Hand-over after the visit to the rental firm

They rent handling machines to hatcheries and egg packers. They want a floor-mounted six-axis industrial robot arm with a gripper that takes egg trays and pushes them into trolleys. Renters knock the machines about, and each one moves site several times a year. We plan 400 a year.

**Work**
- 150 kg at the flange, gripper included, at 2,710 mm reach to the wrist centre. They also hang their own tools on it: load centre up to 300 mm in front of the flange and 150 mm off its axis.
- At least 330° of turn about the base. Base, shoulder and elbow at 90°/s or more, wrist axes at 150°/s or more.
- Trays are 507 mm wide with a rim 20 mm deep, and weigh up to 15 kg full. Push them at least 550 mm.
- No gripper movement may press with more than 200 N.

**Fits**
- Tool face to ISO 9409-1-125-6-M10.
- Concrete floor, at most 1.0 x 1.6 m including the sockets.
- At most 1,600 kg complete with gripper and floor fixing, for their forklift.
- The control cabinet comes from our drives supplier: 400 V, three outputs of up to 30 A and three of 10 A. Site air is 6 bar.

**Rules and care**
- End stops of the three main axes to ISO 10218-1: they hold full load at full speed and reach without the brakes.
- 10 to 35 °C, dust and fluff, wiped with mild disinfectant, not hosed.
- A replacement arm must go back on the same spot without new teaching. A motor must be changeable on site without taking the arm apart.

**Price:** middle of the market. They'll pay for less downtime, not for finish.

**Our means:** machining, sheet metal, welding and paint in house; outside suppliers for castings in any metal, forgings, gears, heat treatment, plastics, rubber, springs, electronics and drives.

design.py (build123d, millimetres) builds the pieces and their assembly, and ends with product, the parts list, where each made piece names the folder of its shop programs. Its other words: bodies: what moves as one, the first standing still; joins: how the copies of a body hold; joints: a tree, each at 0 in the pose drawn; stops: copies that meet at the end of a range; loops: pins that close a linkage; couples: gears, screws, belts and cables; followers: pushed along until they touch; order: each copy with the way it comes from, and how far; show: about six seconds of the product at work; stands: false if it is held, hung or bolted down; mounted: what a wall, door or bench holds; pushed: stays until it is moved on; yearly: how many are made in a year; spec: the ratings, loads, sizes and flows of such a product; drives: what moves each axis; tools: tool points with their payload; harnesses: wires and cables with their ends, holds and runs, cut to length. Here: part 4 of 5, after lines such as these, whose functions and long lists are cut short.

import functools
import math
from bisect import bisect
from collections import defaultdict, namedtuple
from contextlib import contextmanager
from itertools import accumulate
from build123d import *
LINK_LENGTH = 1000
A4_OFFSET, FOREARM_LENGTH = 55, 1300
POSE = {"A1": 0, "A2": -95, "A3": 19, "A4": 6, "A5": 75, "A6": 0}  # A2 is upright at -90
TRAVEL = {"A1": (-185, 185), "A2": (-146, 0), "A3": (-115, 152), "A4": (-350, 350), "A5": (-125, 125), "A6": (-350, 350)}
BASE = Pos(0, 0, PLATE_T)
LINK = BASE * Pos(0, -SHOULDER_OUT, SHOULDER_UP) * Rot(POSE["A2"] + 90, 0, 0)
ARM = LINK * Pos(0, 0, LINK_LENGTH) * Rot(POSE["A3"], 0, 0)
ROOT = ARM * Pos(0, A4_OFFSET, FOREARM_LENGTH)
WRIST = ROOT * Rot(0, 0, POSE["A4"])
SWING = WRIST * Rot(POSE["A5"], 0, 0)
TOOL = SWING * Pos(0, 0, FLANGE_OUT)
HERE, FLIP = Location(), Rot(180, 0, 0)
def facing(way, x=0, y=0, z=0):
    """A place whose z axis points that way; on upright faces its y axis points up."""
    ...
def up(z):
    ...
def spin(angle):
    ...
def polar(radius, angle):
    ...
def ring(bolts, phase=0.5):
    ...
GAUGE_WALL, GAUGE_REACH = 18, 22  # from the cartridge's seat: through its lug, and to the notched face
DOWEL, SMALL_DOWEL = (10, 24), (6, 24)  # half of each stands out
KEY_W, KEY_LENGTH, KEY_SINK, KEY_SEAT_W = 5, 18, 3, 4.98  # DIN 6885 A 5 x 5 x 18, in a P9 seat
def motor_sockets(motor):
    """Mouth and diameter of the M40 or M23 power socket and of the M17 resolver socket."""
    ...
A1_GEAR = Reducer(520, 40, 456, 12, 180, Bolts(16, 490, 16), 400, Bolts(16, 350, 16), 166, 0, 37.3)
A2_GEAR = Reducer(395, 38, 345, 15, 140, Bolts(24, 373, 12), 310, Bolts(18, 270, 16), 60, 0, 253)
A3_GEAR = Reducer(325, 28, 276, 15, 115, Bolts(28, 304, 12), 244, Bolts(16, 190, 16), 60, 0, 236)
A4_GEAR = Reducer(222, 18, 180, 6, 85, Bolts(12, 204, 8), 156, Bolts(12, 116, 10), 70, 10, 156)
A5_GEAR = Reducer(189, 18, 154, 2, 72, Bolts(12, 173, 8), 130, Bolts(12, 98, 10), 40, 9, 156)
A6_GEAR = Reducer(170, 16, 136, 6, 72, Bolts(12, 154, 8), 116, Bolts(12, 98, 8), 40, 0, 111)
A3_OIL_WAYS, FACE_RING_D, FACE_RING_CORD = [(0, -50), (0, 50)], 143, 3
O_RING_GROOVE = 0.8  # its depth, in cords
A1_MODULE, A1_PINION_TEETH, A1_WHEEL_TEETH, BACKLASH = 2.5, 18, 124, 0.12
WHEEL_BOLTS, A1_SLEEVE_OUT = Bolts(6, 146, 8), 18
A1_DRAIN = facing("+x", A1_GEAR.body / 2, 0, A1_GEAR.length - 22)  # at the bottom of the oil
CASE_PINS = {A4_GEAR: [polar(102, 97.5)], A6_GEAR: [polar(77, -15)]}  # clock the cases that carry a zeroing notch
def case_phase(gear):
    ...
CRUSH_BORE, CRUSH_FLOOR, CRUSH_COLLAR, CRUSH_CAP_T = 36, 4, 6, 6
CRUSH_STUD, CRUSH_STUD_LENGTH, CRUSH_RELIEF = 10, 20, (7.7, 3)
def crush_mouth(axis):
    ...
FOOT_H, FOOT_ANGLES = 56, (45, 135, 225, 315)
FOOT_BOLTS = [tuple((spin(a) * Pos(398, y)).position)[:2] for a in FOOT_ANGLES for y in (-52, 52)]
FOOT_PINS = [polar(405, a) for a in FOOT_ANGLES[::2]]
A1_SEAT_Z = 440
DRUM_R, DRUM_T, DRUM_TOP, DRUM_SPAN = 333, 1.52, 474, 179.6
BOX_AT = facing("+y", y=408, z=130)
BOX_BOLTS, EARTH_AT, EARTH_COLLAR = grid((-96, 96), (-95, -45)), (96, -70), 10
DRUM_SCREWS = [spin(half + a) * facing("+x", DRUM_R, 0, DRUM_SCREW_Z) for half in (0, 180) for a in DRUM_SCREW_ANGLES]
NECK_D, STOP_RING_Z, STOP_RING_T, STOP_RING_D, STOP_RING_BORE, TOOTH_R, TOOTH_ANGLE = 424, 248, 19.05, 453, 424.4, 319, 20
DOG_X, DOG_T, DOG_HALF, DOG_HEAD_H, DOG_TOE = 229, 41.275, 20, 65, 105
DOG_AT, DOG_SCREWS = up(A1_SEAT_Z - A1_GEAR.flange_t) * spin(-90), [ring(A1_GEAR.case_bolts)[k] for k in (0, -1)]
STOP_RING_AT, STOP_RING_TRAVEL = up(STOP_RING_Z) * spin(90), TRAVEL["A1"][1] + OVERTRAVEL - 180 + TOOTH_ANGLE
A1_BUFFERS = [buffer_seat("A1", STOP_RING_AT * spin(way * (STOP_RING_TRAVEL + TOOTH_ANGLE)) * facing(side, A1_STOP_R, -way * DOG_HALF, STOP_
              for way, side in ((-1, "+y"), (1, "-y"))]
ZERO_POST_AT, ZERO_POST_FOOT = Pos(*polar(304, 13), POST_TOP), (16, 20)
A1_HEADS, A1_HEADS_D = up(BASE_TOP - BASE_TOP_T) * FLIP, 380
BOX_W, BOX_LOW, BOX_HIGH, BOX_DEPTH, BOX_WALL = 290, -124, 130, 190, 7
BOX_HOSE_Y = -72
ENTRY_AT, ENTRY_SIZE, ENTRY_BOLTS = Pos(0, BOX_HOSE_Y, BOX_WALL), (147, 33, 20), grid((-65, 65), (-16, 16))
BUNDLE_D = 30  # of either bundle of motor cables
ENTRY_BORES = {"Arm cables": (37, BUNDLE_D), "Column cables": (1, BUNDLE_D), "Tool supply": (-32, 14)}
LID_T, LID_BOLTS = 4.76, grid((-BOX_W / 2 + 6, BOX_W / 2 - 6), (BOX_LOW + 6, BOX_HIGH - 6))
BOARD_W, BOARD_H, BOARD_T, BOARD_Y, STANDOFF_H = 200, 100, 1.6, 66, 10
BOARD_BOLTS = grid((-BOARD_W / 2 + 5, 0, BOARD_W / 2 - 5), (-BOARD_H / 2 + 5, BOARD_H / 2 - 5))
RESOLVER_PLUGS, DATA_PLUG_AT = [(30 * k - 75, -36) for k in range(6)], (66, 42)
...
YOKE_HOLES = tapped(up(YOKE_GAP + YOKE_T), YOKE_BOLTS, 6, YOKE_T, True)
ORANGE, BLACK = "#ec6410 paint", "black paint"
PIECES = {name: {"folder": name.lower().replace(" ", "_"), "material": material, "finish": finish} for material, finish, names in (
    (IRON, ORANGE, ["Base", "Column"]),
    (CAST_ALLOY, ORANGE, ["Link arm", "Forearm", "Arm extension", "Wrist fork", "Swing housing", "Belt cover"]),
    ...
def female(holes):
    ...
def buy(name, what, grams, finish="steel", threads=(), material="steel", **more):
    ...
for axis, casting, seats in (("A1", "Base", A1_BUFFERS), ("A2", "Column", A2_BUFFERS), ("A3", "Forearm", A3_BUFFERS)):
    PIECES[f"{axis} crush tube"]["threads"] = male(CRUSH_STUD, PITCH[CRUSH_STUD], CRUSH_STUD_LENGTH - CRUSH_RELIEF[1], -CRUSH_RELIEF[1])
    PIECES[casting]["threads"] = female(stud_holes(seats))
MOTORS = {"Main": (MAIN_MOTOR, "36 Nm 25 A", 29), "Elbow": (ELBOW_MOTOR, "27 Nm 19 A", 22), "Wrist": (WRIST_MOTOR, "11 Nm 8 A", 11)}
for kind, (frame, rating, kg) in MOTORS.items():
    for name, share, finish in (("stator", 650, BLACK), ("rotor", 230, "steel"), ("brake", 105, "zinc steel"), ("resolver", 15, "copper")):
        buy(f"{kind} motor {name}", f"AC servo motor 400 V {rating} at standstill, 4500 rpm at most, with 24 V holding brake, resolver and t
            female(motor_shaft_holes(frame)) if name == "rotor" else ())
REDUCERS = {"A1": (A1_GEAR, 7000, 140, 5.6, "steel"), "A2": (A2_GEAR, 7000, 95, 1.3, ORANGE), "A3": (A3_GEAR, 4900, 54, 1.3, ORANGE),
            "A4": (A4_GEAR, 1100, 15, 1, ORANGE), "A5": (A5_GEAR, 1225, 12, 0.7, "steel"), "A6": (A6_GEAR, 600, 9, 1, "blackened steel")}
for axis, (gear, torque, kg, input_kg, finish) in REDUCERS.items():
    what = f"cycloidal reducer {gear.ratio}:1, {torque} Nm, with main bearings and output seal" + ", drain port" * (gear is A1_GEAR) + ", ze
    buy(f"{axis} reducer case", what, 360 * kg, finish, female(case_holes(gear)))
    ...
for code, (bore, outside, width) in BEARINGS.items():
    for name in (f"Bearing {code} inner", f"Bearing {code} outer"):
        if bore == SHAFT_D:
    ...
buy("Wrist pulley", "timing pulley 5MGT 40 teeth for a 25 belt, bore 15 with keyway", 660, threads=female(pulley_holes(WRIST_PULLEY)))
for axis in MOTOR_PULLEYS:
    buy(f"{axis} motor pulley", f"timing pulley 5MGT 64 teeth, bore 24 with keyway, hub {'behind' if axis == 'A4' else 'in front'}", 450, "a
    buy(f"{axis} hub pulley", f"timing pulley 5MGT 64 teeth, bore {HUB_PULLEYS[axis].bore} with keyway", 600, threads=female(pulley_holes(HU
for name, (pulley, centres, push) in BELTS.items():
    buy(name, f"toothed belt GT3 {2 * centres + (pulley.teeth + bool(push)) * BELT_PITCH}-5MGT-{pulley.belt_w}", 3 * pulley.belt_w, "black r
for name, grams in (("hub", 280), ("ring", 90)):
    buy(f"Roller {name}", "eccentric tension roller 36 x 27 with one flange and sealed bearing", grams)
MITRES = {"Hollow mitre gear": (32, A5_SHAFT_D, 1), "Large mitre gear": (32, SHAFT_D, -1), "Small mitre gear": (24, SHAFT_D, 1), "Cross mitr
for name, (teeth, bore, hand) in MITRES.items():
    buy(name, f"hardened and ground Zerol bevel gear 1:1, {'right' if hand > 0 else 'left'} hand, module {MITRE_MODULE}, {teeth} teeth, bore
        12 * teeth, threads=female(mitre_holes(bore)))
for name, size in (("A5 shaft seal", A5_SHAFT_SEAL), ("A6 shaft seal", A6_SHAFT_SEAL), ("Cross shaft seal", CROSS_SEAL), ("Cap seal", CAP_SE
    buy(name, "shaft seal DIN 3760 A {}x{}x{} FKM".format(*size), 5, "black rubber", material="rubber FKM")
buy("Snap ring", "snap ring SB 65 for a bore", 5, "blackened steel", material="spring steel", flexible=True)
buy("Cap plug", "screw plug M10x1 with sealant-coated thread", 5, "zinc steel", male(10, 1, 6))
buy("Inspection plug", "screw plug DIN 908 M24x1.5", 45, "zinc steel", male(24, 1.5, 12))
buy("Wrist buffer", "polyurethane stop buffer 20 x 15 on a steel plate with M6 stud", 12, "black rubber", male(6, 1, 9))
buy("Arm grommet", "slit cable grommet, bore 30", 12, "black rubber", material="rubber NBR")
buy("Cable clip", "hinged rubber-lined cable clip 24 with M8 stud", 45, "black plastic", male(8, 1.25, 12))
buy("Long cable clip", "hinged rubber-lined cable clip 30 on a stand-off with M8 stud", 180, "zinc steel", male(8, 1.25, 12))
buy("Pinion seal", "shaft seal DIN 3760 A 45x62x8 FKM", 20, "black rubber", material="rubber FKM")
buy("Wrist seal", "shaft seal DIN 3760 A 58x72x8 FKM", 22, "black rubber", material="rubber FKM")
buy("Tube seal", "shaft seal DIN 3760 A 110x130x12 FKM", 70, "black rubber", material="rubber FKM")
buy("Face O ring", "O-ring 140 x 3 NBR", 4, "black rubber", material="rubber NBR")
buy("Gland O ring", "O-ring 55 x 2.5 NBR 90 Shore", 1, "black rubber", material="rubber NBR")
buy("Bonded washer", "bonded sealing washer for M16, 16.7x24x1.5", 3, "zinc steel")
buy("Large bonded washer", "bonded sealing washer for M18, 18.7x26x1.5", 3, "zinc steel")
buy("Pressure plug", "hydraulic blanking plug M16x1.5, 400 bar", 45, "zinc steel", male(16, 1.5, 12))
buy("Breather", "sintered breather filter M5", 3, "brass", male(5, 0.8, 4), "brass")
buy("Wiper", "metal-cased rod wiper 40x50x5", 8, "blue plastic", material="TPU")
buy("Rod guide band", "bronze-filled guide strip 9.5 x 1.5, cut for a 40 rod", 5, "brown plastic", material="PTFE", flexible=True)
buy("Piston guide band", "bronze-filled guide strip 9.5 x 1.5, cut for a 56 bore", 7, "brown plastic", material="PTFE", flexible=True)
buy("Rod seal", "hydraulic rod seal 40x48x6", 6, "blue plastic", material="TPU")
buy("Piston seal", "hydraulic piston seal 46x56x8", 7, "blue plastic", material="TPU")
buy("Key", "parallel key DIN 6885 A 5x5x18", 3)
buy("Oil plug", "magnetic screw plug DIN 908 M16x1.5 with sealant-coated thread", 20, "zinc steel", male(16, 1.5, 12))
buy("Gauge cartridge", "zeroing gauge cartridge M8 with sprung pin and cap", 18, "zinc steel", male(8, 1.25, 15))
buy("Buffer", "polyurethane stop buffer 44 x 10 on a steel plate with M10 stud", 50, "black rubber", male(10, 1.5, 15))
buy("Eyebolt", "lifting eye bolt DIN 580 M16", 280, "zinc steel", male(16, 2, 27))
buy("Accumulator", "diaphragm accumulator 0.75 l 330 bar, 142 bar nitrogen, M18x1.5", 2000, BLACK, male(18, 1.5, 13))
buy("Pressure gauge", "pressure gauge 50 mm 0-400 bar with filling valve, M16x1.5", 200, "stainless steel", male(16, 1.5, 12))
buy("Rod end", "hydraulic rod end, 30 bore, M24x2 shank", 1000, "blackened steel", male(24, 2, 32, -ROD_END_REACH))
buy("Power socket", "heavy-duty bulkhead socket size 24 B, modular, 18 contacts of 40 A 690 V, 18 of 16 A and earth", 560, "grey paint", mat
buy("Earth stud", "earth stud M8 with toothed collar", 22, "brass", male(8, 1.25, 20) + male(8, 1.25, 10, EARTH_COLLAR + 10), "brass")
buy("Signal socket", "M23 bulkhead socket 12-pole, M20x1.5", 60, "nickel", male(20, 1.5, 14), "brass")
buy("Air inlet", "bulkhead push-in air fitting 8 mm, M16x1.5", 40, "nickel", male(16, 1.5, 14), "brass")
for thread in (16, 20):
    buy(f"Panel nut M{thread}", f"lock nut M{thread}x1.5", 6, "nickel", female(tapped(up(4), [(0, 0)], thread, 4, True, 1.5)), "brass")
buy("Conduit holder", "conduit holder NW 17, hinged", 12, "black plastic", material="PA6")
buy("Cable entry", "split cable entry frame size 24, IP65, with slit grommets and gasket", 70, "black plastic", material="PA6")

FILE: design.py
buy("Clamp insert", "slit rubber insert 54 / 30 for a hose clamp", 45, "black rubber", material="rubber NBR")
buy("Tube clip", "self-adhesive clip for 4 mm tube or cable", 0.5, "white plastic", material="PA6")
buy("Board spacer", "nylon spacer 7 x 3.2 x 10", 1, "white plastic", material="PA6")
buy("Strip sleeve", "headed compression limiter sleeve for M6, 7 long", 1, "stainless steel", material="stainless steel")
buy("Junction box", "tool supply junction block: air 8 mm and M12 signal feed-through", 420, "aluminium", material="aluminium")
for name, grams in (("rotor", 2900), ("ring", 900)):
    buy(f"Feed through {name}", "rotary feed-through for flange ISO 9409-1-125, one air and four signal ways", grams, "aluminium", material="aluminium")
buy("Valve terminal", "valve terminal, three 5/2 solenoid valves 24 V 1 W, with pressure regulator, bus node and inputs", 600, "black plastic", material="aluminium")
buy("Sensor distributor", "sensor distributor 4 x M8 with a 6-pole M8 trunk, 24 V", 110, "light grey plastic", material="PBT-GF30")
buy("Tray sensor", "photoelectric sensor 24 V PNP, background suppression at 300 mm", 40, "grey plastic", material="ABS")
buy("Linear bush", "linear plain bearing unit for 14 mm rod", 150, "aluminium", female(BUSH_HOLES), "aluminium")
RODLESS = f"rodless pneumatic cylinder, magnetically coupled, 25 bore x {PUSHER_STROKE} stroke, with a reed switch at each end"
buy("Rodless cylinder", RODLESS, 1100, "stainless steel", female(RODLESS_HOLES), "stainless steel")
buy("Rodless slider", RODLESS, 450, "aluminium", female(SLIDER_HOLES), "aluminium")
for name, cylinder in (("Jaw", JAW_CYLINDER), ("Lift", LIFT_CYLINDER)):
    what = f"guided pneumatic cylinder 25 bore x {cylinder.stroke} stroke, with a two-point reed switch"
    buy(f"{name} cylinder", what, 11 * cylinder.length, "aluminium", material="aluminium")
    buy(f"{name} yoke", what, 450, threads=female(YOKE_HOLES))
PIECES.update({name: {"bought": what} for name, what in (("Foot bolt", "ISO4017 M24x80"), ("Nut M8", "ISO4032 M8"), ("Nut M6", "ISO4032 M6"), ("Set screw", "ISO4026 M5x8"),
                                                         ("Short set screw", "ISO4026 M5x6"), ("Tool pin", "ISO2338 10x24"), ("Finger pin", "ISO2338 6x60"),
                                                         ("Dowel", "ISO2338 10x24"), ("Small dowel", "ISO2338 6x24"), ("Washer M8", "ISO7089 M8"), ("Gasket stop", "ISO7089 M5"))})
buy("Foot pin", "dowel pin ISO 8734 20 m6 x 50", 120)

# ---------------------------------------------------------------- where each copy sits, in the order of assembly
# Screws are class 10.9; they, the set screws and the end stops' studs are put in with thread locker, which is not listed under the joins
# The wrist's gears run in oil, which is changed through each room's plug with the wrist turned; liquid sealant on their flanges is not drawn
PLACES, BODIES, JOINS, BENCHES, CLAMP_HALVES, CLIP_COPIES = defaultdict(list), defaultdict(list, base=[]), [], [[]], {}, {}


def point(at, x=0, y=0, z=0):
    return [round(v, 3) for v in (at * Pos(x, y, z)).position]


def heading(at, x=0, y=0, z=1):
    return [round(v, 6) for v in ((at * Pos(x, y, z)).position - at.position).normalized()]


def place(piece, body, at):
    PLACES[piece].append(at)
    BODIES[body].append(f"{piece}-{len(PLACES[piece])}")
    return BODIES[body][-1]


def step(copies, at, travel):
    """The copies come in along the z axis of a place: from above if travel is positive."""
    way = {"from": heading(at, z=travel), "travel": abs(travel)} if BENCHES[-1] else {}
    BENCHES[-1].append({"put": list(copies), **way})
    return copies


def put(piece, body, at, travel=60):
    return step([place(piece, body, at)], at, travel)[0]


@contextmanager
def bench(name, at, travel):
    """What is built aside, and then comes in as one."""
    BENCHES.append([])
    yield
    steps = BENCHES.pop()
    step(["@" + name], at, travel)
    BENCHES[-1].insert(-1, {"group": name, "steps": steps})


def screws(body, face, points, size, length, button=False):
    name = f"{'Button screw' if button else 'Screw'} M{size}x{length}"
    PIECES[name] = {"bought": f"{'ISO7380' if button else 'ISO4762'} M{size}x{length}"}
    return step([place(name, body, face * Pos(*p)) for p in points], face, length + 1)


def bolt_ring(body, face, bolts, length, phase=0.5):
    return screws(body, face, ring(bolts, phase), bolts.size, length)


def neck_bolts(body, face, bolts, length):
    """Screws round a neck: each comes in from the side, and then along its hole."""
    for p in ring(bolts):
        copies = screws(body, face, [p], bolts.size, length)
        BENCHES[-1][-1] = {"put": copies, "path": [[v * (length + 1) for v in heading(face)], [v * bolts.circle / 2 for v in heading(face, *p, 0)]]}


def join(a, b, how="press"):
    JOINS.append([a, b, how])


def bearing(code, at, travel, shaft, housing, outside="press"):
    """shaft and housing are (body, copy); an outer ring with no join stands still between a shoulder and a retainer."""
    inner, outer = step([place(f"Bearing {code} {name}", body, at) for name, (body, _) in (("inner", shaft), ("outer", housing))], at, travel)
    join(inner, shaft[1])
    if outside:
        join(outer, housing[1], outside)


def fit_key(body, shaft, d, z):
    return put("Key", body, shaft * facing("+x", d / 2 - KEY_SINK, 0, z), 6)


def fit_hub(piece, body, at, bore, screw_z, travel, sunk=9):
    copy = put(piece, body, at, travel)
    put("Set screw", body, at * facing("+y", 0, bore / 2 + 8, screw_z), sunk)
    return copy


def motor_unit(kind, body, rotor, at, turn=0):
    step([place(f"{kind} motor {name}", body, at) for name in ("stator", "brake", "resolver")] + [place(f"{kind} motor rotor", rotor, at * spin(turn))], at, -80)


def motor_screws(kind, body, at, length=35):
    motor = MOTORS[kind][0]
    bolt_ring(body, at * up(-motor.flange_t) * FLIP, motor.bolts, length)


def main_motor(axis, kind, body, at, pinion, turn=0):
    length, rotor = pinion.outer[-1][1], f"{axis} rotor"
    with bench(f"{axis} motor", at, -length - 10):
        motor_unit(kind, body, rotor, at, turn)
        put(f"{axis} pinion", rotor, at * spin(turn))
        screws(rotor, at * up(length - 12), [(0, 0)], 10, 10 * round((length - 50) / 10))
    motor_screws(kind, body, at)


def reducer(axis, bodies, places, travel):
    """bodies and places: of the case, the carrier and the input."""
    gear = REDUCERS[axis][0]
    step([place(f"{axis} reducer {name}", body, at) for name, body, at in zip(("case", "carrier", "input"), bodies, places)], places[0], travel)
    if gear is not A5_GEAR:
        put(f"{axis} O ring", bodies[0], places[0] * up(-gear.spigot / 2), -12)


def open_clamp(name, body):
    CLAMP_HALVES[name] = [put("Hose clamp", body, CLAMPS[name], 20)]


def close_clamp(name, body):
    top = CLAMPS[name] * up(2 * CLAMP_H)
    CLAMP_HALVES[name].append(put("Hose clamp", body, top * FLIP, -30))
    if body != "link arm":
        put("Clamp plate", body, top, 10)
        screws(body, top * up(CLAMP_PLATE_T), CLAMP_BOLTS, 8, 80)
    if name == "elbow":
        step([place("Nut M8", body, CLAMPS[name] * Pos(*p, -ANGLE_T) * FLIP) for p in CLAMP_BOLTS], top, -10)


def conduit_holder(body, at, length):
    put("Conduit holder", body, at, 20)
    screws(body, at * up(HOLDER_FOOT), HOLDER_BOLTS, 5, length)


def dowel(piece, body, at, pin, holder):
    join(put(piece, body, at * up(-pin[1] / 2), pin[1]), holder)


def fit_end_stop(axis, body, at):
    mouth = at * up(crush_mouth(axis))
    with bench(f"end stop {len(PLACES['Buffer']) + 1}", at, CRUSH_STUD_LENGTH + 2):
        tube = put(f"{axis} crush tube", body, at)
        join(put("Crush cap", body, mouth, 10), tube)
        put("Buffer", body, mouth * up(CRUSH_CAP_T), 20)


def fit_column():
    """On the bench, where a straight driver reaches the case screws."""
    seat, dog = BASE * A1_SEAT, BASE * DOG_AT
    put("Column", "column", BASE)
    with bench("A1 reducer", seat, 60):
        reducer("A1", ("column", "base", "A1 input"), (seat, seat, seat), 40)
        join(put("Tube seal", "base", seat * up(A1_GEAR.length - TUBE_SEAL_SEAT), 20), "A1 reducer carrier-1")
        put("Oil plug", "column", seat * A1_DRAIN, 14)
        gear = BASE * up(A1_SEAT_Z + A1_SLEEVE_OUT - WHEEL_PILOT)
        put("Centre gear", "A1 input", gear)
        bolt_ring("A1 input", gear * up(WHEEL_W), WHEEL_BOLTS, 35)
    screws("column", dog * FLIP, [p for p in ring(A1_GEAR.case_bolts) if p not in DOG_SCREWS], 16, 65)
    put("Stop dog", "column", dog, -20)
    screws("column", dog * up(-DOG_HEAD_H) * FLIP, DOG_SCREWS, 16, 130)


def fit_base():
    with bench("base", BASE, 60):
        put("Base", "base", BASE)
        for at in A1_BUFFERS:
            fit_end_stop("A1", "base", BASE * at)
        join(put("Zero post", "base", BASE * ZERO_POST_AT, 30), "Base-1")
        put("Stop ring", "stop ring", BASE * STOP_RING_AT, 40)
        with bench("column", BASE, 260):
            fit_column()
        bolt_ring("base", BASE * A1_HEADS, A1_GEAR.output_bolts, 55)
    for x, y in FOOT_BOLTS:  # each comes in under the turntable's rim
        BENCHES[-1].append({"put": [place("Foot bolt", "base", BASE * Pos(x, y, FOOT_H))], "path": [[0, 0, 82], [v * 100 for v in heading(BASE, x, y, 0)]]})
    put("Cable tube", "column", BASE * TUBE_SEAT, 270)
    bolt_ring("column", BASE * TUBE_SEAT * up(6), TUBE_BOLTS, 16)
    put("Long cable clip", "column", BASE * TUBE_CLIP, 14)
    main_motor("A1", "Main", "column", MOTOR_AT["A1"], A1_PINION)


def fit_shoulder():
    seat = BASE * A2_SEAT
    join(put("Pinion seal", "column", BASE * A2_MOTOR_SEAT * up(-5 - SEAL_W), 20), "Column-1")
    with bench("A2 reducer", seat, 120):
        reducer("A2", ("column", "link arm", "A2 rotor"), (seat, LINK * facing("-x", A2_SEAT_X), seat), 120)
        dowel("Dowel", "link arm", LINK * LINK_SLOTS[0].at * FLIP, DOWEL, "A2 reducer carrier-1")
    bolt_ring("column", seat * up(A2_GEAR.flange_t), A2_GEAR.case_bolts, 60)
    for at in A2_BUFFERS:
        fit_end_stop("A2", "column", BASE * at)
    put("Link arm", "link arm", LINK)
    BENCHES[-1][-1]["from"] = heading(seat)
    put("A2 clamp ring", "link arm", LINK * A2_HEADS, 230)
    bolt_ring("link arm", LINK * A2_HEADS * up(RING_T), A2_GEAR.output_bolts, 65)
    for at in (*COLUMN_PLUGS, LEVEL_PLUG):
        put("Oil plug", "column", BASE * at, 12)
    for at in COLUMN_GAUGES:
        put("Gauge cartridge", "column", BASE * at, GAUGE_REACH)
    put("Eyebolt", "column", BASE * EYEBOLT_SEAT, 25)
    main_motor("A2", "Main", "column", MOTOR_AT["A2"], A2_PINION)


def fit_in_groove(piece, body, at, grooves, width, turn=HERE):
    """Seals are bent, and split bands opened, into the middle of their grooves."""
    BENCHES[-1].append({"put": [place(piece, body, at * up(sum(grooves[piece][2:]) / 2) * turn * up(-width / 2))], "in_place": "opened"})


def fit_port(piece, washer, at):
    put(washer, "balancer", BALANCER * at, 5)
    put(piece, "balancer", BALANCER * at * up(BONDED_SEAL[2]), 16)

def fit_balancer():
    pivot, clevis = BASE * PIVOT_SEAT, LINK * CLEVIS_SEAT
    rod = BALANCER * up(BALANCER_SPAN - ROD_END_REACH - ROD_LENGTH)
    join(put("Pivot pin", "column", pivot, 70), "Column-1")
    with bench("counterbalance", pivot, 80):
        put("Balancer barrel", "balancer", BALANCER)
        join(put("Balancer eye", "balancer", BALANCER, -20), "Balancer barrel-1", "weld")
        join(put("Balancer head", "balancer", BALANCER, 50), "Balancer barrel-1", "weld")
        bearing("NNF5008", pivot * up(PIVOT_COLLAR), 60, ("column", "Pivot pin-1"), ("balancer", "Balancer eye-1"))
        with bench("piston rod", rod, 400):
            put("Piston rod", "balancer rod", rod)
            with bench("piston", rod, -30):
                put("Balancer piston", "balancer rod", rod)
                fit_in_groove("Piston seal", "balancer rod", rod, PISTON_GROOVES, PISTON_SEAL[2], FLIP)
                fit_in_groove("Piston guide band", "balancer rod", rod, PISTON_GROOVES, PISTON_BAND[2])
            put("Bonded washer", "balancer rod", rod * up(PISTON_SCREW_Z), -25)
            screws("balancer rod", rod * up(PISTON_SCREW_Z) * FLIP, [(0, 0)], 16, 50)
        gland = BALANCER * up(GLAND_Z)
        with bench("gland", gland, 140):
            put("Balancer gland", "balancer", gland)
            for piece, width in (("Rod guide band", ROD_BAND[2]), ("Rod seal", ROD_SEAL[2]), ("Gland O ring", 0)):
                fit_in_groove(piece, "balancer", gland, GLAND_GROOVES, width)
            join(put("Wiper", "balancer", gland * up(GLAND_T) * FLIP, -10), "Balancer gland-1")
        bolt_ring("balancer", gland * up(GLAND_T), GLAND_BOLTS, 30)
        put("Rod end", "balancer rod", BALANCER * up(BALANCER_SPAN), 40)
        for at in ACCUMULATOR_SEATS:
            fit_port("Accumulator", "Large bonded washer", at)
        for piece, at in zip(("Pressure plug", "Pressure gauge"), HEAD_ENDS):
            fit_port(piece, "Bonded washer", at)
        put("Breather", "balancer", BALANCER * BREATHER_AT, 8)
    # it goes onto its pivot pointing upward, and is swung down into the clevis
    BENCHES[-1][-1]["turn"] = {"at": point(BALANCER), "axis": [1, 0, 0], "angle": -14}
    put("Retaining plate", "column", pivot * up(PIVOT_END), 40)
    screws("column", pivot * up(PIVOT_END + 8), [(0, 0)], 12, 25)
    put("Clevis pin", "link arm", clevis, 125)
    bolt_ring("link arm", clevis * up(6), CLEVIS_BOLTS, 20)


def fit_rear_drive():
    with bench("rear hubs", HUBS_AT, -195):
        put("A4 hub", "A4 shaft", HUBS_AT)
        for z, travel in ((55, -40), (83, 70)):
            bearing("61815", HUBS_AT * up(z), travel, ("A4 shaft", "A4 hub-1"), ("forearm", "Forearm-1"), None)
        with bench("inner hub", HUBS_AT, -170):
            put("A5 hub", "A5 shaft", HUBS_AT)
            for z, travel in ((32, -40), (73, 120)):
                bearing("61810", HUBS_AT * up(z), travel, ("A5 shaft", "A5 hub-1"), ("A4 shaft", "A4 hub-1"), "glue")
        put("Snap ring", "A4 shaft", HUBS_AT * up(SNAP_RING_Z), -35)
        for axis, (key,) in HUB_KEYS.items():
            fit_key(f"{axis} shaft", HUBS_AT, *key)
    retainer = ARM * RETAINER_SEAT
    put("Bearing retainer", "forearm", retainer, 70)
    bolt_ring("forearm", retainer * up(RETAINER_T), RETAINER_BOLTS, 12)
    for axis, pulley in HUB_PULLEYS.items():
        fit_hub(f"{axis} hub pulley", f"{axis} shaft", HUBS_AT, pulley.bore, pulley.screw, -60, 28)
        put("Motor belt", "forearm", ARM * REAR * up(pulley.z0 + 3) * spin(180 if axis == "A4" else 0), -60)
    for pin in REAR_PINS:
        dowel("Small dowel", "forearm", ARM * facing("-z", *pin, ARM_REAR), SMALL_DOWEL, "Forearm-1")
    put("Motor plate", "forearm", ARM * up(ARM_REAR), -20)
    screws("forearm", MOTOR_FACE * Pos(0, A4_OFFSET) * FLIP, SLIDE_BOLTS, 8, 30)
    for axis, pulley in MOTOR_PULLEYS.items():
        at = MOTOR_FACE * Pos(0, WRIST_MOTOR_Y[axis])
        with bench(f"{axis} motor", ARM, -70):
            motor_unit("Wrist", "forearm", f"{axis} rotor", MOTOR_AT[axis])
            put("Motor slide", "forearm", at)
            motor_screws("Wrist", "forearm", MOTOR_AT[axis], 20)
            fit_hub(f"{axis} motor pulley", f"{axis} rotor", MOTOR_AT[axis] * up(MOTOR_PLATE_T), pulley.bore, pulley.screw, 50)
        step([place("Washer M8", "forearm", at * FLIP * Pos(*p)) for p in SLIDE_BOLTS], at, -10)
        screws("forearm", at * FLIP * up(1.6), SLIDE_BOLTS, 8, 30)
    with bench("A6 motor", ARM, -255):
        motor_unit("Wrist", "forearm", "A6 shaft", MOTOR_AT["A6"], POSE["A4"] + 90)
        put("A6 hub", "A6 shaft", HUBS_AT)
        put("Short set screw", "A6 shaft", HUBS_AT * A6_HUB_SCREW * up(-1), 9)
    motor_screws("Wrist", "forearm", MOTOR_AT["A6"], 25)
    for at in BELT_PORTS:
        put("Inspection plug", "forearm", ARM * at, 14)


def fit_forearm():
    seat = ARM * A3_SEAT
    with bench("forearm", seat, -60):
        put("Forearm", "forearm", ARM)
        join(put("Pinion seal", "forearm", ARM * facing("+x", A3_SEAL_X - SEAL_W), -45), "Forearm-1")
        with bench("A3 reducer", seat, 70):
            reducer("A3", ("forearm", "link arm", "A3 rotor"), (seat, LINK * facing("-x", A3_SEAT_X, 0, LINK_LENGTH), seat), 70)
            put("Face O ring", "link arm", seat * up(A3_GEAR.length - O_RING_GROOVE * FACE_RING_CORD / 2), 10)
            dowel("Dowel", "link arm", LINK * LINK_SLOTS[1].at * FLIP, DOWEL, "A3 reducer carrier-1")
        bolt_ring("forearm", seat * up(A3_GEAR.flange_t), A3_GEAR.case_bolts, 50)
        for at in A3_BUFFERS:
            fit_end_stop("A3", "forearm", ARM * at)
        put("Gauge cartridge", "forearm", ARM * ARM_GAUGE, GAUGE_REACH)
        join(put("Crossing tube", "forearm", ARM * CROSSING, 220), "Forearm-1", "glue")
        for turn in (FLIP, HERE):
            join(put("Arm grommet", "forearm", ARM * CROSSING * turn * up(CROSSING_HALF), 16), "Crossing tube-1")
        for at in ARM_CLIPS:
            put("Cable clip", "forearm", ARM * at, 14)
        fit_rear_drive()
        main_motor("A3", "Elbow", "forearm", MOTOR_AT["A3"], A3_PINION, 90)
    put("A3 clamp ring", "link arm", LINK * A3_HEADS, 150)
    bolt_ring("link arm", LINK * A3_HEADS * up(RING_T), A3_GEAR.output_bolts, 70)
    for at in LINK_PLUGS:
        put("Oil plug", "link arm", LINK * at, 12)
    put("Arm extension", "forearm", ARM * ARM_FACE)
    neck_bolts("forearm", ARM * ARM_FACE * up(EXTENSION_FLANGE_T), ARM_BOLTS, 40)
    for axis in ("A6", "A5", "A4"):
        put(f"{axis} drive tube", f"{axis} shaft", HUBS_AT * up(HUB_END[axis] + TUBE_FLOAT), 980)
    put("Wrist root", "forearm", ROOT)
    bolt_ring("forearm", ROOT * up(A4_SEAT_Z - 9), ROOT_BOLTS, 25, 0)
    join(put("Wrist seal", "forearm", ROOT * up(A4_SEAT_Z - 7) * FLIP, -20), "Wrist root-1")


def cross_drive(housing, body, shaft_body, at, gear):
    """A sleeve with its seal and two bearings, its cross shaft, the mitre gear and the pulley."""
    turned_at = at * spin(180 / MITRES[gear][0])
    sleeve, shaft = put(housing, body, at), f"Cross shaft-{len(PLACES['Cross shaft']) + 1}"
    join(put("Cross shaft seal", body, at * up(CROSS_SEAL_X), -20), sleeve)
    for z, travel in ((MITRE_BACK, -12), (PULLEY_X - CROSS_BEARING[2], 12)):
        bearing("6002", at * up(z), travel, (shaft_body, shaft), (body, sleeve))
    put("Cross shaft", shaft_body, turned_at, 130)
    for d, z in CROSS_SHAFT_KEYS:
        fit_key(shaft_body, turned_at, d, z)
    fit_hub(gear, shaft_body, turned_at * up(MITRE_BACK) * FLIP, SHAFT_D, 7, 30)
    fit_hub("Wrist pulley", shaft_body, turned_at * up(PULLEY_X), SHAFT_D, WRIST_PULLEY.screw, 42)


def fit_inputs():
    a4, a5, a6 = ((f"{axis} shaft", f"{axis} input shaft-1") for axis in INPUTS)
    put("A4 input shaft", "A4 shaft", WRIST)
    join(put("A5 shaft seal", "A4 shaft", WRIST * up(INPUTS["A4"].inner[1][1] + A5_SHAFT_SEAL[2]) * FLIP, -20), a4[1])
    with bench("A5 input", WRIST, -280):
        put("A5 input shaft", "A5 shaft", WRIST)
        join(put("A6 shaft seal", "A5 shaft", WRIST * up(INPUTS["A5"].inner[1][1] + A6_SHAFT_SEAL[2]) * FLIP, -20), a5[1])
        bearing("61806", WRIST * up(INPUTS["A4"].start), 240, a5, a4, "glue")
        with bench("A6 input", WRIST, -320):
            put("A6 input shaft", "A6 shaft", WRIST)
            bearing("6802", WRIST * up(INPUTS["A5"].start), 320, a6, a5, "glue")
        bearing("6802", WRIST * up(A6_APEX - MITRE_BACK - A6_BEARING[2]), 45, a6, a5, "glue")
    bearing("61806", WRIST * up(A5_APEX - MITRE_BACK - A5_BEARING[2]), 120, a5, a4, "glue")
    for axis, (key,) in INPUT_KEYS.items():
        fit_key(f"{axis} shaft", WRIST, *key)


def fit_swing():
    seat = SWING * up(A6_SEAT_Z)
    put("Swing housing", "swing", SWING)
    with bench("A6 reducer", seat, 100):
        reducer("A6", ("swing", "flange", "A6 input"), (seat, seat, seat), 100)
        dowel("Small dowel", "swing", seat * Pos(*CASE_PINS[A6_GEAR][0]) * FLIP, SMALL_DOWEL, "A6 reducer case-1")
        fit_key("A6 input", SWING, SHAFT_D, MITRE_BACK - 12)
        fit_hub("Small mitre gear", "A6 input", SWING * up(MITRE_BACK) * FLIP, SHAFT_D, 7, 36)
    bolt_ring("swing", seat * up(A6_GEAR.flange_t), A6_GEAR.case_bolts, 30, case_phase(A6_GEAR))
    put("Tool flange", "flange", TOOL, 12)
    bolt_ring("flange", TOOL * up(-10), A6_GEAR.output_bolts, 25)
    put("Oil plug", "swing", SWING * SWING_PLUG, 12)
    bar = SWING * BAR_AT
    for pin in BAR_PINS:
        dowel("Small dowel", "swing", bar * Pos(*pin), SMALL_DOWEL, "Swing housing-1")
    put("Gauge bar", "swing", bar, 15)
    screws("swing", bar * up(BAR_T), BAR_BOLT, 6, 30)
    put("Gauge cartridge", "swing", bar * BAR_GAUGE, GAUGE_REACH)


def fit_wrist():
    seat, a5 = up(A4_SEAT_Z), facing("-x", CHEEK_SEAT + A5_GEAR.flange_t)
    with bench("wrist", ROOT, 170):
        reducer("A4", ("forearm", "wrist", "A4 shaft"), (ROOT * seat, WRIST * seat, WRIST * seat), 20)
        dowel("Small dowel", "forearm", ROOT * seat * Pos(*CASE_PINS[A4_GEAR][0]) * FLIP, SMALL_DOWEL, "A4 reducer case-1")
        with bench("wrist inputs", WRIST, -215):
            fit_inputs()
        join("A4 input shaft-1", "A4 reducer input-1")
        fit_hub("Hollow mitre gear", "A5 shaft", WRIST * up(A5_APEX - MITRE_BACK), A5_SHAFT_D, 7, 115)
        fit_hub("Small mitre gear", "A6 shaft", WRIST * up(A6_APEX - MITRE_BACK), SHAFT_D, 7, 36)
        put("Wrist fork", "wrist", WRIST, 130)
        bolt_ring("wrist", WRIST * seat * up(A4_GEAR.sink) * FLIP, A4_GEAR.output_bolts, 90)
        put("Oil plug", "wrist", WRIST * FORK_PLUG, 12)
        for at in FORK_GAUGES:
            put("Gauge cartridge", "wrist", WRIST * at, GAUGE_REACH)
        for at in A5_BUFFERS:
            put("Wrist buffer", "wrist", WRIST * at, 12)
        for axis, at, gear in (("A5", A5_TAKE_OFF, "Large mitre gear"), ("A6", A6_TAKE_OFF, "Cross mitre gear")):
            with bench(f"{axis} take-off", WRIST * at, 130):
                cross_drive("Bearing sleeve", "wrist", f"{axis} cross shaft", WRIST * at, gear)
            bolt_ring("wrist", WRIST * at * up(CHEEK_SEAT + 8), SLEEVE_BOLTS, 20)
        with bench("swing housing", WRIST, 230):
            fit_swing()
        reducer("A5", ("wrist", "swing", "A5 input"), (WRIST * a5, SWING * a5, WRIST * a5), -100)
        bolt_ring("swing", SWING * a5 * up(A5_GEAR.sink) * FLIP, A5_GEAR.output_bolts, 80)
        cap = WRIST * CAP_AT
        put("Face O ring", "wrist", cap * up(A5_GEAR.spigot - O_RING_GROOVE * FACE_RING_CORD / 2), 50)
        with bench("reducer cap", cap, 55):
            put("Reducer cap", "wrist", cap)
            join(put("Cap seal", "wrist", cap * up(A5_GEAR.spigot), -10), "Reducer cap-1")
            put("Cap plug", "wrist", cap * CAP_PLUG, 10)
        bolt_ring("wrist", cap * up(CAP_RIM_T), A5_GEAR.case_bolts, 45)
        fit_key("A5 input", WRIST * a5, SHAFT_D, -A5_STUB[2])
        fit_hub("Wrist pulley", "A5 input", WRIST * facing("-x", PULLEY_X) * FLIP, SHAFT_D, WRIST_PULLEY.screw, 42)
        trunnion = SWING * facing("-x")
        with bench("trunnion", trunnion, 135):
            cross_drive("Swing trunnion", "swing", "A6 idler shaft", trunnion, "Cross mitre gear")
            bearing("61822", trunnion * up(SWING_BEARING_X), -95, ("swing", "Swing trunnion-1"), ("wrist", "Wrist fork-1"))
        bolt_ring("swing", trunnion * up(118), TRUNNION_BOLTS, 45)
        for axis, way in (("A5", "+x"), ("A6", "-x")):
            side, roller = WRIST * facing(way), ROLLERS[axis]
            put(f"{axis} belt", "wrist", side * up(PULLEY_X + WRIST_PULLEY.z0 + 1), 40)
            step([place("Roller hub", "wrist", roller), place("Roller ring", f"{axis} roller", roller)], roller, 60)
            screws("wrist", roller * up(ROLLER_SCREW_Z), [(0, -ROLLER_THROW)], 8, 65)
            put("Belt cover", "wrist", side * up(CHEEK_OUT), 35)
            screws("wrist", side * up(CHEEK_OUT + COVER_T - SPOT_DEPTH), COVER_BOLTS, 5, 20)
        conduit_holder("wrist", WRIST_HOLDER, 16)
        # two screws close the other cover's holes
        screws("wrist", WRIST * facing("+x", CHEEK_OUT) * COVER_HOLDER * up(-SPOT_DEPTH), HOLDER_BOLTS, 5, 12)
    neck_bolts("forearm", ROOT * seat * up(A4_GEAR.flange_t), A4_GEAR.case_bolts, 35)


def fit_gasket(piece, face, bolts):
    put(piece, "base", face, 20)
    step([place("Gasket stop", "base", face * Pos(*p)) for p in bolts], face, 10)


def fit_electrics():
    box = BASE * BOX_AT
    with bench("connector box", box, 30):
        put("Connector box", "base", box)
        put("Cable entry", "base", ENTRY, 190)
        screws("base", box * ENTRY_AT * up(ENTRY_SIZE[2]), ENTRY_BOLTS[::2], 5, 25)
        step([place("Board spacer", "base", BOARD_AT * Pos(*p, -STANDOFF_H)) for p in BOARD_BOLTS], box, 20)
        put("Resolver board", "base", BOARD_AT, 190)
        screws("base", BOARD_AT * up(BOARD_T), BOARD_BOLTS, 3, 18)
    screws("base", box * up(BOX_WALL), BOX_BOLTS, 8, 20)
    put("Earth stud", "base", EARTH, 25)
    put("Nut M8", "base", EARTH * up(EARTH_COLLAR + 1), 12)
    pad = ARM * facing("+y", y=BRACKET_PAD_Y)
    step([place("Bracket spacer", "forearm", pad * Pos(*p)) for p in BRACKET_BOLTS], pad, 20)
    with bench("supply bracket", pad, 250):
        put("Supply bracket", "forearm", ARM)
        put("Junction box", "forearm", ARM * JUNCTION_AT, 20)
        screws("forearm", ARM * JUNCTION_AT * up(30), JUNCTION_BOLTS, 5, 35)
        conduit_holder("forearm", ARM * ARM_HOLDER, 12)
    screws("forearm", ARM * facing("+y", y=BRACKET_Y + ANGLE_T), BRACKET_BOLTS, 8, 110)
    clamps = [("column", "column"), ("shoulder", "column"), ("link low", "link arm"), ("link high", "link arm"), ("elbow", "forearm")]
    for clamp in clamps:
        open_clamp(*clamp)
    # the harnesses are laid here, and then the entry and the clamps are closed over them
    put("Cable entry", "base", ENTRY * FLIP, -190)
    BENCHES[-1][-1] = {"put": BENCHES[-1][-1]["put"], "path": [[0, 0, BUNDLE_D], [0, BOX_DEPTH, 0]]}
    screws("base", box * ENTRY_AT * up(ENTRY_SIZE[2]), ENTRY_BOLTS[1::2], 5, 25)
    step([place("Clamp insert", "column", CLAMPS["column"] * facing("-y", MAIN_HOSE[0], -CLAMP_W / 2, CLAMP_H))], CLAMPS["column"], 40)
    for clamp in clamps:
        close_clamp(*clamp)
    join("Clamp insert-1", CLAMP_HALVES["column"][0], "clamp")
    guard = LINK * facing("-x", CHANNEL_X - 2 * CLAMP_H)
    put("Cable guard", "link arm", guard, 20)
    screws("link arm", guard * up(GUARD_T), [(x, at.position.Z) for at in LINK_CLAMPS for x, _ in CLAMP_BOLTS], 8, 80)
    fit_gasket("Lid gasket", box * up(BOX_DEPTH), LID_BOLTS)
    with bench("connector lid", box, 40):
        put("Connector lid", "base", LID)
        put("Power socket", "base", LID * Pos(*POWER_SOCKET_AT, LID_T), 25)
        screws("base", LID * Pos(*POWER_SOCKET_AT, LID_T + 4), POWER_BOLTS, 4, 8)
        for at, thread in LID_PORTS:
            put("Air inlet" if at is AIR_INLET_AT else "Signal socket", "base", LID * Pos(*at, LID_T), 20)
            put(f"Panel nut M{thread}", "base", LID * Pos(*at, -4), -15)
    screws("base", LID * up(LID_T), LID_BOLTS, 5, 16)
    cover = LID * up(LID_T + GASKET_STOP[2])
    fit_gasket("Cover gasket", LID * up(LID_T), SERVICE_BOLTS)
    put("Service cover", "base", cover, 20)
    screws("base", cover * up(SERVICE_T), SERVICE_BOLTS, 5, 8)
    for half in (0, 180):
        step([place("Drum half", "base", BASE * spin(half))], BASE * spin(half) * facing("+x"), 400)
    for at in DRUM_SCREWS:
        screws("base", BASE * at * up(DRUM_T), [(0, 0)], 6, 12, True)
    step([place("Motor guard", "forearm", MOTOR_FACE)], ARM * facing("+x"), 320)
    screws("forearm", MOTOR_FACE * up(-HOOP_FOOT_T) * FLIP, [(x, -y) for x, y in HOOP_BOLTS], 8, 45)


def guided_cylinder(name, cylinder, body, at, length):
    step([place(f"{name} cylinder", "flange", at), place(f"{name} yoke", body, at * up(cylinder.out))], guided_face(at), 60)
    screws("flange", guided_face(at) * up(GUIDED_H), guided_bolts(cylinder), 6, length)


def fit_pusher():
    rail_z = GRIPPER_Z + RAIL_RISE
    for k, y in enumerate((-RAIL_Y, 0, RAIL_Y)):
        along, slider = GRIP * facing("+x", RAIL_LEFT if y else RODLESS_LEFT, y, rail_z), GRIP * Pos(SLIDER_X, y, rail_z)
        feet = [GRIP * at for at in RAIL_FEET[2 * k:2 * k + 2]]
        with bench(f"rail {k + 1}", GRIP, 30):
            if y:
                put("Guide rod", "flange", along)
                step([place("Linear bush", "pusher", slider)], along, 100)
            else:
                step([place("Rodless cylinder", "flange", along), place("Rodless slider", "pusher", slider)], along, 0)
            for foot in feet:
                step([place("Rail foot", "flange", foot)], foot * facing("+y"), 15)
                screws("flange", foot * facing("+y", 0, SHEET_T, RAIL_RISE), [(0, 0)], 8, 16)
        for foot in feet:
            screws("flange", foot * up(SHEET_T), FOOT_SCREWS, 6, 16, True)
    put("Carriage plate", "pusher", CARRIAGE, 20)
    screws("pusher", CARRIAGE * up(ANGLE_T), CARRIAGE_BOLTS, 5, 12)
    with bench("finger", CARRIAGE, 30):
        put("Pusher finger", "finger", FINGER)
        put("Pusher pad", "finger", FINGER * PAD_AT, 20)
        screws("finger", FINGER * PAD_AT * up(PAD_SIZE[2] - PAD_SINK), PAD_BOLTS, 5, 16)
        join(put("Finger pin", "finger", FINGER * facing("+x", -FINGER_PIN[1] / 2)), "Pusher finger-1")
        for at in LUGS:
            step([place("Finger lug", "pusher", CARRIAGE * at)], CARRIAGE * at * facing("+x"), 10)
    for at in LUGS:
        screws("pusher", CARRIAGE * at * up(LUG_SIZE[2]), LUG_BOLTS, 4, 30)

def fit_gripper():
    put("Torque stay", "swing", SWING * STAY_AT, 20)
    screws("swing", SWING * STAY_AT * up(STAY_T), STAY_BOLTS, 6, 16, True)
    put("Tool pin", "flange", TOOL * Pos(*TOOL_PIN[0], -DOWEL[1] / 2), 20)
    with bench("feed-through", TOOL, 30):
        step([place("Feed through rotor", "flange", TOOL), place("Feed through ring", "swing", TOOL)], TOOL, 30)
        join(put("Tool pin", "flange", TOOL * Pos(*TOOL_PIN[0], FEED_H - 14), 20), "Feed through rotor-1")
    put("Gripper adapter", "flange", GRIP, 25)
    bolt_ring("flange", GRIP * ADAPTER_TOP * up(-ADAPTER_SINK), TOOL_BOLTS, 70)
    with bench("gripper", GRIP, 60):
        put("Gripper plate", "flange", GRIP)
        put("Valve terminal", "flange", GRIP * VALVE_AT, -35)
        screws("flange", GRIP * VALVE_AT * up(-12) * FLIP, VALVE_BOLTS, 5, 25)
        for name, row in CLIPS.items():
            CLIP_COPIES[name] = step([place("Tube clip", "flange", GRIP * at) for at in row], GRIP * row[0], 15)
            for clip in CLIP_COPIES[name]:
                join(clip, "Gripper plate-1", "glue")
        for name, at, bolts, height in (("Sensor distributor", DISTRIBUTOR_AT, DISTRIBUTOR_BOLTS, 15), *(("Tray sensor", at, SENSOR_BOLTS, 25) for at in SENSORS)):
            put(name, "flange", GRIP * at, 20)
            screws("flange", GRIP * at * up(height), bolts, 5, height + 10)
        jaw, shelf, lift = GRIP * JAW_AT, GRIP * SHELF_AT, GRIP * LIFT_CYLINDER_AT
        guided_cylinder("Jaw", JAW_CYLINDER, "jaw", GRIP * JAW_CYLINDER_AT, 60)
        put("Upper jaw", "jaw", jaw, 20)
        screws("jaw", jaw * up(SHEET_T), JAW_BOLTS, 6, 12)
        put("Upper strip", "jaw", jaw * Pos(0, STRIP_Y) * Rot(0, 180, 0), 20)
        screws("jaw", jaw * Pos(0, STRIP_Y, SHEET_T), STRIP_BOLTS, 6, 16, True)
        with bench("shelf", shelf, 20):
            put("Lower shelf", "flange", shelf)
            put("Cylinder tray", "flange", shelf, 20)
            screws("flange", shelf * FLIP, [(x, -y) for x, y in HANGER_BOLTS], 6, 12, True)
            step([place("Nut M6", "flange", shelf * Pos(*p, 2 * SHEET_T)) for p in HANGER_BOLTS], shelf, 8)
            guided_cylinder("Lift", LIFT_CYLINDER, "lifter", lift, 60)
            step([place("Nut M6", "flange", guided_face(lift) * Pos(*p, -SHEET_T) * FLIP) for p in guided_bolts(LIFT_CYLINDER)], guided_face(lift), -10)
            strip = lift * Pos(0, GUIDED_H / 2, YOKE_GAP + YOKE_T)
            put("Lower strip", "lifter", strip, 20)
            step([place("Strip sleeve", "lifter", strip * Pos(*p)) for p in LOWER_STRIP_BOLTS], strip, 20)
            screws("lifter", strip * up(SLEEVE_H), LOWER_STRIP_BOLTS, 6, 16, True)
        screws("flange", shelf * up(SHEET_T), SHELF_BOLTS, 6, 16, True)
    screws("flange", GRIP * GRIPPER_FRONT, ADAPTER_BOLTS, 10, 35, True)
    fit_pusher()


MOTOR_FACE = ARM * up(ARM_REAR - MOTOR_PLATE_T)
MOTOR_AT = {"A1": BASE * A1_MOTOR_SEAT * FLIP, "A2": BASE * A2_MOTOR_SEAT * FLIP, "A3": ARM * A3_MOTOR_SEAT * FLIP * spin(-90),
            **{axis: MOTOR_FACE * Pos(0, y) * spin(-90) for axis, y in WRIST_MOTOR_Y.items()}}
WRIST_HOLDER = WRIST * facing("-x", -CHEEK_OUT) * COVER_HOLDER
HUBS_AT = ARM * REAR * spin(POSE["A4"])
ROLLERS = {axis: WRIST * seat * Pos(0, ROLLER_THROW) for axis, seat in zip(("A5", "A6"), ROLLER_SEATS)}
CARRIAGE = GRIP * Pos(SLIDER_X, 0, GRIPPER_Z + RAIL_RISE + SLIDER_TOP)
FINGER = CARRIAGE * Pos(0, RAIL_Y, ANGLE_T + FINGER_RISE)
EARTH = BASE * BOX_AT * Pos(*EARTH_AT, BOX_WALL)
PIVOT, ROD_EYE = (BASE * Pos(BALANCER_X, PIVOT_Y, PIVOT_Z)).position, (LINK * Pos(BALANCER_X, CLEVIS_Y, CLEVIS_Z)).position
BALANCER, BALANCER_SPAN = Plane(PIVOT, (1, 0, 0), ROD_EYE - PIVOT).location, (ROD_EYE - PIVOT).length
BOARD_AT, LID = BASE * BOX_AT * Pos(0, BOARD_Y, BOX_WALL + STANDOFF_H), BASE * BOX_AT * up(BOX_DEPTH + GASKET_STOP[2])
ENTRY = BASE * BOX_AT * ENTRY_AT * up(ENTRY_SIZE[2] / 2)
CLAMPS = {"column": BASE * COLUMN_CLAMPS[0], "shoulder": BASE * COLUMN_CLAMPS[1],
          "link low": LINK * LINK_CLAMPS[0], "link high": LINK * LINK_CLAMPS[1], "elbow": ARM * ARM_CLAMP}

put("Floor plate", "base", HERE)
for pin in FOOT_PINS:
    join(put("Foot pin", "base", Pos(*pin, 1), 30), "Floor plate-1")
fit_base()
fit_shoulder()
fit_balancer()
fit_forearm()
fit_wrist()
fit_electrics()
fit_gripper()
for name in ("Screw M10x40", "Screw M12x50", "Screw M16x70"):  # at the elbow and the extension, the heads are painted over with the arm
    PIECES[name]["finish"] = ORANGE

# ---------------------------------------------------------------- joints and drives
def hinge(name, on, moves, at):
    limits = {"range": [end - POSE[name] for end in TRAVEL[name]]} if name in TRAVEL else {}
    return {"name": name, "type": "hinge", "on": on, "moves": moves, "at": point(at), "axis": heading(at), **limits}


def slide(name, on, at, low, high):
    return {"name": name, "type": "slide", "on": on, "moves": name, "at": point(at), "axis": heading(at), "range": [low, high]}


PISTON_Z = BALANCER_SPAN - ROD_END_REACH - ROD_LENGTH
PISTON_TRAVEL = round(EYE_NOSE - PISTON.start - PISTON_Z, 2), round(GLAND_Z + GLAND.start - PISTON_Z, 2)
FINGER_SWING = -FINGER_OUT, 3.6
JOINTS = [
    hinge("A1", "base", "column", BASE * up(A1_SEAT_Z - 90)), hinge("A2", "column", "link arm", LINK * facing("+x", -95)), hinge("A3", "link arm", "forearm", ARM * facing("+x", -155)),
    hinge("A4", "forearm", "wrist", ROOT * up(A4_SEAT_Z + 40)), hinge("A5", "wrist", "swing", WRIST * facing("+x")), hinge("A6", "swing", "flange", SWING * up(A6_SEAT_Z + 35)),
    *(hinge(body, on, body, at) for body, on, at in (
        ("A1 input", "column", BASE * up(A1_SEAT_Z)), ("A1 rotor", "column", BASE * A1_MOTOR_SEAT), ("A2 rotor", "column", BASE * A2_MOTOR_SEAT),
        ("A3 rotor", "forearm", ARM * A3_MOTOR_SEAT), ("A4 rotor", "forearm", MOTOR_AT["A4"]), ("A5 rotor", "forearm", MOTOR_AT["A5"]),
        ("A4 shaft", "forearm", HUBS_AT), ("A5 shaft", "wrist", WRIST * up(A4_SEAT_Z)), ("A6 shaft", "wrist", WRIST * up(A4_SEAT_Z)),
        ("A5 cross shaft", "wrist", WRIST * A5_TAKE_OFF * up(100)), ("A6 cross shaft", "wrist", WRIST * A6_TAKE_OFF * up(100)), ("A5 input", "wrist", WRIST * A5_SEAT),
        ("A6 idler shaft", "swing", SWING * facing("-x", -100)), ("A6 input", "swing", SWING * up(A6_SEAT_Z)), ("balancer", "column", BALANCER * facing("+x")),
        *((f"{axis} roller", "wrist", at * up(ROLLER_SCREW_Z)) for axis, at in ROLLERS.items()))),
    slide("balancer rod", "balancer", BALANCER * up(GLAND_Z), *PISTON_TRAVEL),
    {**hinge("stop ring", "base", "stop ring", BASE * up(STOP_RING_Z + 9)), "range": [-STOP_RING_TRAVEL, STOP_RING_TRAVEL]},
    slide("jaw", "flange", GRIP * JAW_CYLINDER_AT * Pos(0, GUIDED_H / 2), -JAW_CYLINDER.stroke, 0),
    slide("lifter", "flange", GRIP * LIFT_CYLINDER_AT * Pos(0, GUIDED_H / 2), 0, LIFT_CYLINDER.stroke),
    slide("pusher", "flange", GRIP * facing("+x", SLIDER_X, 0, GRIPPER_Z + RAIL_RISE), -PUSHER_STROKE, 0),
    # the finger hangs by its own weight, and swings out to its stop as the gripper turns face down
    {**hinge("finger", "pusher", "finger", FINGER * facing("+x")), "range": list(FINGER_SWING), "holds_by": "load"}]
STOPS = [{"joint": joint, "at": at, "between": pair} for joint, ends, pair in (
    ("jaw", (-JAW_CYLINDER.stroke, 0), ["Jaw yoke-1", "Jaw cylinder-1"]), ("lifter", (0, LIFT_CYLINDER.stroke), ["Lift yoke-1", "Lift cylinder-1"]),
    ("pusher", (-PUSHER_STROKE, 0), ["Rodless slider-1", "Rodless cylinder-1"]), ("finger", FINGER_SWING, ["Pusher finger-1", "Carriage plate-1"])) for at in ends]
STOPS += [{"joint": "stop ring", "at": way * STOP_RING_TRAVEL, "between": ["Stop ring-1", f"Buffer-{k}"]} for k, way in ((1, -1), (2, 1))]
COUPLES = [
    *({"follows": body, "drive": axis, "ratio": sign * REDUCERS[axis][0].ratio, "between": [f"{axis} reducer input-1", f"{axis} reducer carrier-1"], "unit": True}
      for axis, body, sign in (("A1", "A1 input", 1), ("A2", "A2 rotor", 1), ("A3", "A3 rotor", -1), ("A4", "A4 shaft", 1), ("A5", "A5 input", 1), ("A6", "A6 input", 1))),
    {"follows": "A1 rotor", "drive": "A1 input", "ratio": -A1_WHEEL_TEETH / A1_PINION_TEETH, "between": ["A1 pinion-1", "Centre gear-1"]},
    {"follows": "A4 rotor", "drive": "A4 shaft", "between": ["A4 motor pulley-1", "A4 hub pulley-1"], "belt": "Motor belt-1"},
    {"follows": "A5 cross shaft", "drive": "A5 input", "between": ["Wrist pulley-1", "Wrist pulley-3"], "belt": "A5 belt-1"},
    {"follows": "A5 shaft", "drive": "A5 cross shaft", "ratio": 1, "between": ["Hollow mitre gear-1", "Large mitre gear-1"]},
    {"follows": "A5 rotor", "drive": "A5 shaft", "between": ["A5 motor pulley-1", "A5 hub pulley-1"], "belt": "Motor belt-2"},
    {"follows": "A6 idler shaft", "drive": "A6 input", "ratio": -1, "between": ["Cross mitre gear-2", "Small mitre gear-2"]},
    {"follows": "A6 cross shaft", "drive": "A6 idler shaft", "between": ["Wrist pulley-2", "Wrist pulley-4"], "belt": "A6 belt-1"},
    {"follows": "A6 shaft", "drive": "A6 cross shaft", "ratio": 1, "between": ["Small mitre gear-1", "Cross mitre gear-1"]}]
MOTOR_COPY = {"A1": ("Main", 1), "A2": ("Main", 2), "A3": ("Elbow", 1), "A4": ("Wrist", 1), "A5": ("Wrist", 2), "A6": ("Wrist", 3)}
SPEED = {"A1": 105, "A2": 105, "A3": 100, "A4": 170, "A5": 170, "A6": 238}
# Rated and peak are the reducers' limits, which the motors reach at low speed; speed is that of a free swing, not of full torque.
DRIVES = [
    *({"joint": axis, "by": [f"{kind} motor stator-{k}", f"{kind} motor rotor-{k}"], "rated": REDUCERS[axis][1], "peak": 2.5 * REDUCERS[axis][1], "speed": SPEED[axis], "brake": True,
       **({"with": "A4"} if axis in ("A5", "A6") else {})} for axis, (kind, k) in MOTOR_COPY.items()),
    {"joint": "jaw", "by": ["Jaw cylinder-1", "Jaw yoke-1"], "rated": 110, "peak": 145, "speed": 300},
    {"joint": "lifter", "by": ["Lift cylinder-1", "Lift yoke-1"], "rated": 110, "peak": 145, "speed": 300},
    {"joint": "pusher", "by": ["Rodless cylinder-1", "Rodless slider-1"], "rated": 130, "peak": 145, "speed": 700}]


# ---------------------------------------------------------------- wiring
# The cabinet holds the servo drivers, the brake relay and the stop circuit, which cuts the drivers' supply and drops all six brakes.
# Power socket: six three-phase outputs of 400 V (A1, A2 25 A; A3 19 A; A4 to A6 8 A), each with earth and 24 V 1 A for its brake, in one motor cable an axis.
# First signal socket: 24 V 0.5 A and RS-422 for the resolver board, which has a converter for each resolver, and reaches it and the thermistor by one screened cable.
# Second signal socket and air inlet: 24 V 1 A, CAN bus and air at 6 bar for the gripper's valve terminal, which feeds three cylinders at 3 bar.
# Its inputs take the end switches of jaw and lifter, and through the distributor both tray sensors and the pusher's two end switches.
# The power socket's earth has a lead of its own to a stud in the base casting.
MOTOR_CABLES = {"Main": (6, 14.5, 24, "M40 6"), "Elbow": (6, 14.5, 18.3, "M40 6"), "Wrist": (1.5, 9.5, 7.2, "M23 6")}  # mm2, diameter, amps at the joint's rated torque, plug
CORE_COLOURS = ["white", "brown", "green", "yellow", "grey", "pink", "blue", "red", "black"]  # DIN 47100, and the screen's sleeved drain wire
BUS_NETS = ["TOOL24V", "TOOL0V", "CANH", "CANL"]
AIR_HOSE = {"kind": "blue PU hose 8x5", "d": 8}


def end(copy, by, at, **more):
    return {"on": copy, "by": by, "at": point(at), "out": heading(at), **({} if "exit" in more else {"row": heading(at, 1, 0, 0)}), **more}


def along(frame, *points):
    return [point(frame, *p) for p in points]


def signal_cable(start, stop, nets, mm2, d, amps):
    return {"kind": f"{len(nets)}x{mm2} screened robot cable", "d": d, "from": start, "to": stop,
            "cores": [[net, str(pin), str(pin), colour, amps] for pin, (net, colour) in enumerate(zip(nets, CORE_COLOURS), 1)]}


def entry_hold(name):
    return {"base": {"by": "Cable entry-1", "after": "Cable entry-2", "at": point(ENTRY, ENTRY_BORES[name][0]), "along": heading(ENTRY)}}


def clamp_holds(hose):
    return {name: {"by": CLAMP_HALVES[name][0], "after": CLAMP_HALVES[name][1], "at": point(at, hose[0], 0, CLAMP_H), "along": heading(at, 0, 1, 0)} for name, at in CLAMPS.items()}


def clip_hold(copy, at, rise):
    return {"by": copy, "at": point(at, z=rise), "along": heading(at, 0, 1, 0)}


def base_coil(*turn):
    """A loose turn (radius, angle, height) inside the base, which winds and unwinds with A1."""
    return along(BASE, *((*polar(r, angle), z) for r, angle, z in turn))


def motor_harness(name, axes, insert_x, holds, runs):
    """From an insert of the power socket and from the resolver board, through the cable entry, to the motors of these axes."""
    ends, cables = {"cabinet": end("Power socket-1", "lead", LID * Pos(insert_x, BOX_HOSE_Y, LID_T - 16) * FLIP, after="@connector lid")}, []
    runs = [["cabinet", 165, "base"], *runs]
    for slot, axis in enumerate(axes):
        number, (kind, k) = int(axis[1]), MOTOR_COPY[axis]
        (power, _), (resolver, _) = motor_sockets(MOTORS[kind][0])
        stator, (mm2, d, amps, plug), (x, _) = f"{kind} motor stator-{k}", MOTOR_CABLES[kind], RESOLVER_PLUGS[number - 1]
        keyed, angled = {"keyed": "axis number on a sleeve"}, [{"exit": way} if axis == "A1" else {} for way in ([0, -0.6, -0.8], [0, -1, 0])]
        ends.update({f"M{number}": end(stator, plug, MOTOR_AT[axis] * power, **keyed, **angled[0]), f"R{number}": end(stator, "M17 9", MOTOR_AT[axis] * resolver, **keyed, **angled[1]),
                     f"J{number}": {"board": "Resolver board-1", "ref": f"J{number}", **keyed}})
        if axis == "A3":  # its M40 housing is larger than the crossing tube, and goes on after the cable is drawn in
            ends["M3"]["fitted_in_place"] = True
        runs.append([f"J{number}", 255, *along(BASE * BOX_AT, (x, 20, 90), ((x + insert_x) / 2, -35, 105)), "base"])
        cores = [("U", "brown", amps), ("V", "black", amps), ("W", "grey", amps), ("PE", "green-yellow", 0), ("BRAKE+", "red 1 mm2", 1), ("BRAKE-", "blue 1 mm2", 1)]
        cables += [{"kind": f"6x{mm2} screened robot cable 600 V", "d": d, "from": "cabinet", "to": f"M{number}",
                    "cores": [[net if net == "PE" else f"{axis}_{net}", str(6 * slot + pin), str(pin), *core] for pin, (net, *core) in enumerate(cores, 1)]},
                   signal_cable(f"J{number}", f"R{number}", resolver_nets(number), 0.14, 5.4, 0.1)]
    return {"name": name, "after": CLAMP_HALVES["elbow"][0], "ends": ends, "holds": {**entry_hold(name), **holds}, "runs": runs, "cables": cables}


def column_cables():
    runs = [{"via": ["base", 1500, *base_coil((310, 90, 60), (200, 120, 70), (170, 175, 72), (160, 235, 75), (145, 295, 90), (100, 345, 140)), *along(BASE, (32, -12, 260), (28, -15, 480)), "clip"], "cover": "braid"},
            ["clip", 195, "M1"], ["clip", 335, *along(BASE, (40, -70, 720)), "R1"],
            ["clip", 500, *along(BASE, (142, -55, 690), (255, -150, 720)), "M2"], ["clip", 585, *along(BASE, (142, -35, 705), (305, -170, 730)), "R2"]]
    return motor_harness("Column cables", ("A1", "A2"), -2, {"clip": clip_hold("Long cable clip-1", BASE * TUBE_CLIP, TUBE_CLIP_RISE)}, runs)


def arm_cables():
    holds = {**clamp_holds(MAIN_HOSE), "crossing": {"by": "Arm grommet-2", "at": point(ARM * CROSSING, z=CROSSING_HALF - 5), "along": heading(ARM * CROSSING)},
             **{name: clip_hold(f"Cable clip-{k}", ARM * at, ARM_CLIP_RISE) for k, (name, at) in enumerate(zip(("side", "rear"), ARM_CLIPS), 1)}}
    holds["column"]["by"] = "Clamp insert-1"
    runs = [{"via": ["base", 1800, *base_coil((320, 98, 55), (240, 130, 30), (225, 180, 20), (215, 230, 20), (200, 285, 22), (170, 345, 35), (120, 50, 80), (55, 120, 165)),
                     *along(BASE, (-18, -12, 290), (-14, -18, 480), (-65, -28, 585)), "column"], "cover": "braid"},
            {"via": ["column", 198, "shoulder"], "cover": "grey sleeve"},
            {"via": ["shoulder", 850, *along(BASE, (-345, -320, 630), (-400, -420, 800), (-392, -420, 980)), "link low", 311, "link high",
                     790, *along(LINK, (-388, -10, 770), (-415, 0, 1000), (-375, 10, 1150), (-270, 20, 1245)), "elbow"], "cover": "conduit 41"},
            {"via": ["elbow", 242.5, "crossing", 310, *along(ARM, (180, 150, 190), (145, 145, 100)), "side", 130.5, "rear"], "cover": "sleeve"},
            ["crossing", 166, "M3"], ["crossing", 230, "R3"],
            *(["rear", length, name] for name, length in (("M4", 215), ("R4", 235), ("M5", 350), ("R5", 330), ("M6", 240), ("R6", 235)))]
    return motor_harness("Arm cables", ("A3", "A4", "A5", "A6"), 40, holds, runs)


def tool_harness(name, ends, holds, runs, **more):
    return {"name": name, **more, "ends": ends, "holds": holds, "runs": runs, "cables": [signal_cable("bus in", "bus", BUS_NETS, 0.34, 5.5, 1), {**AIR_HOSE, "from": "air in", "to": "air"}]}
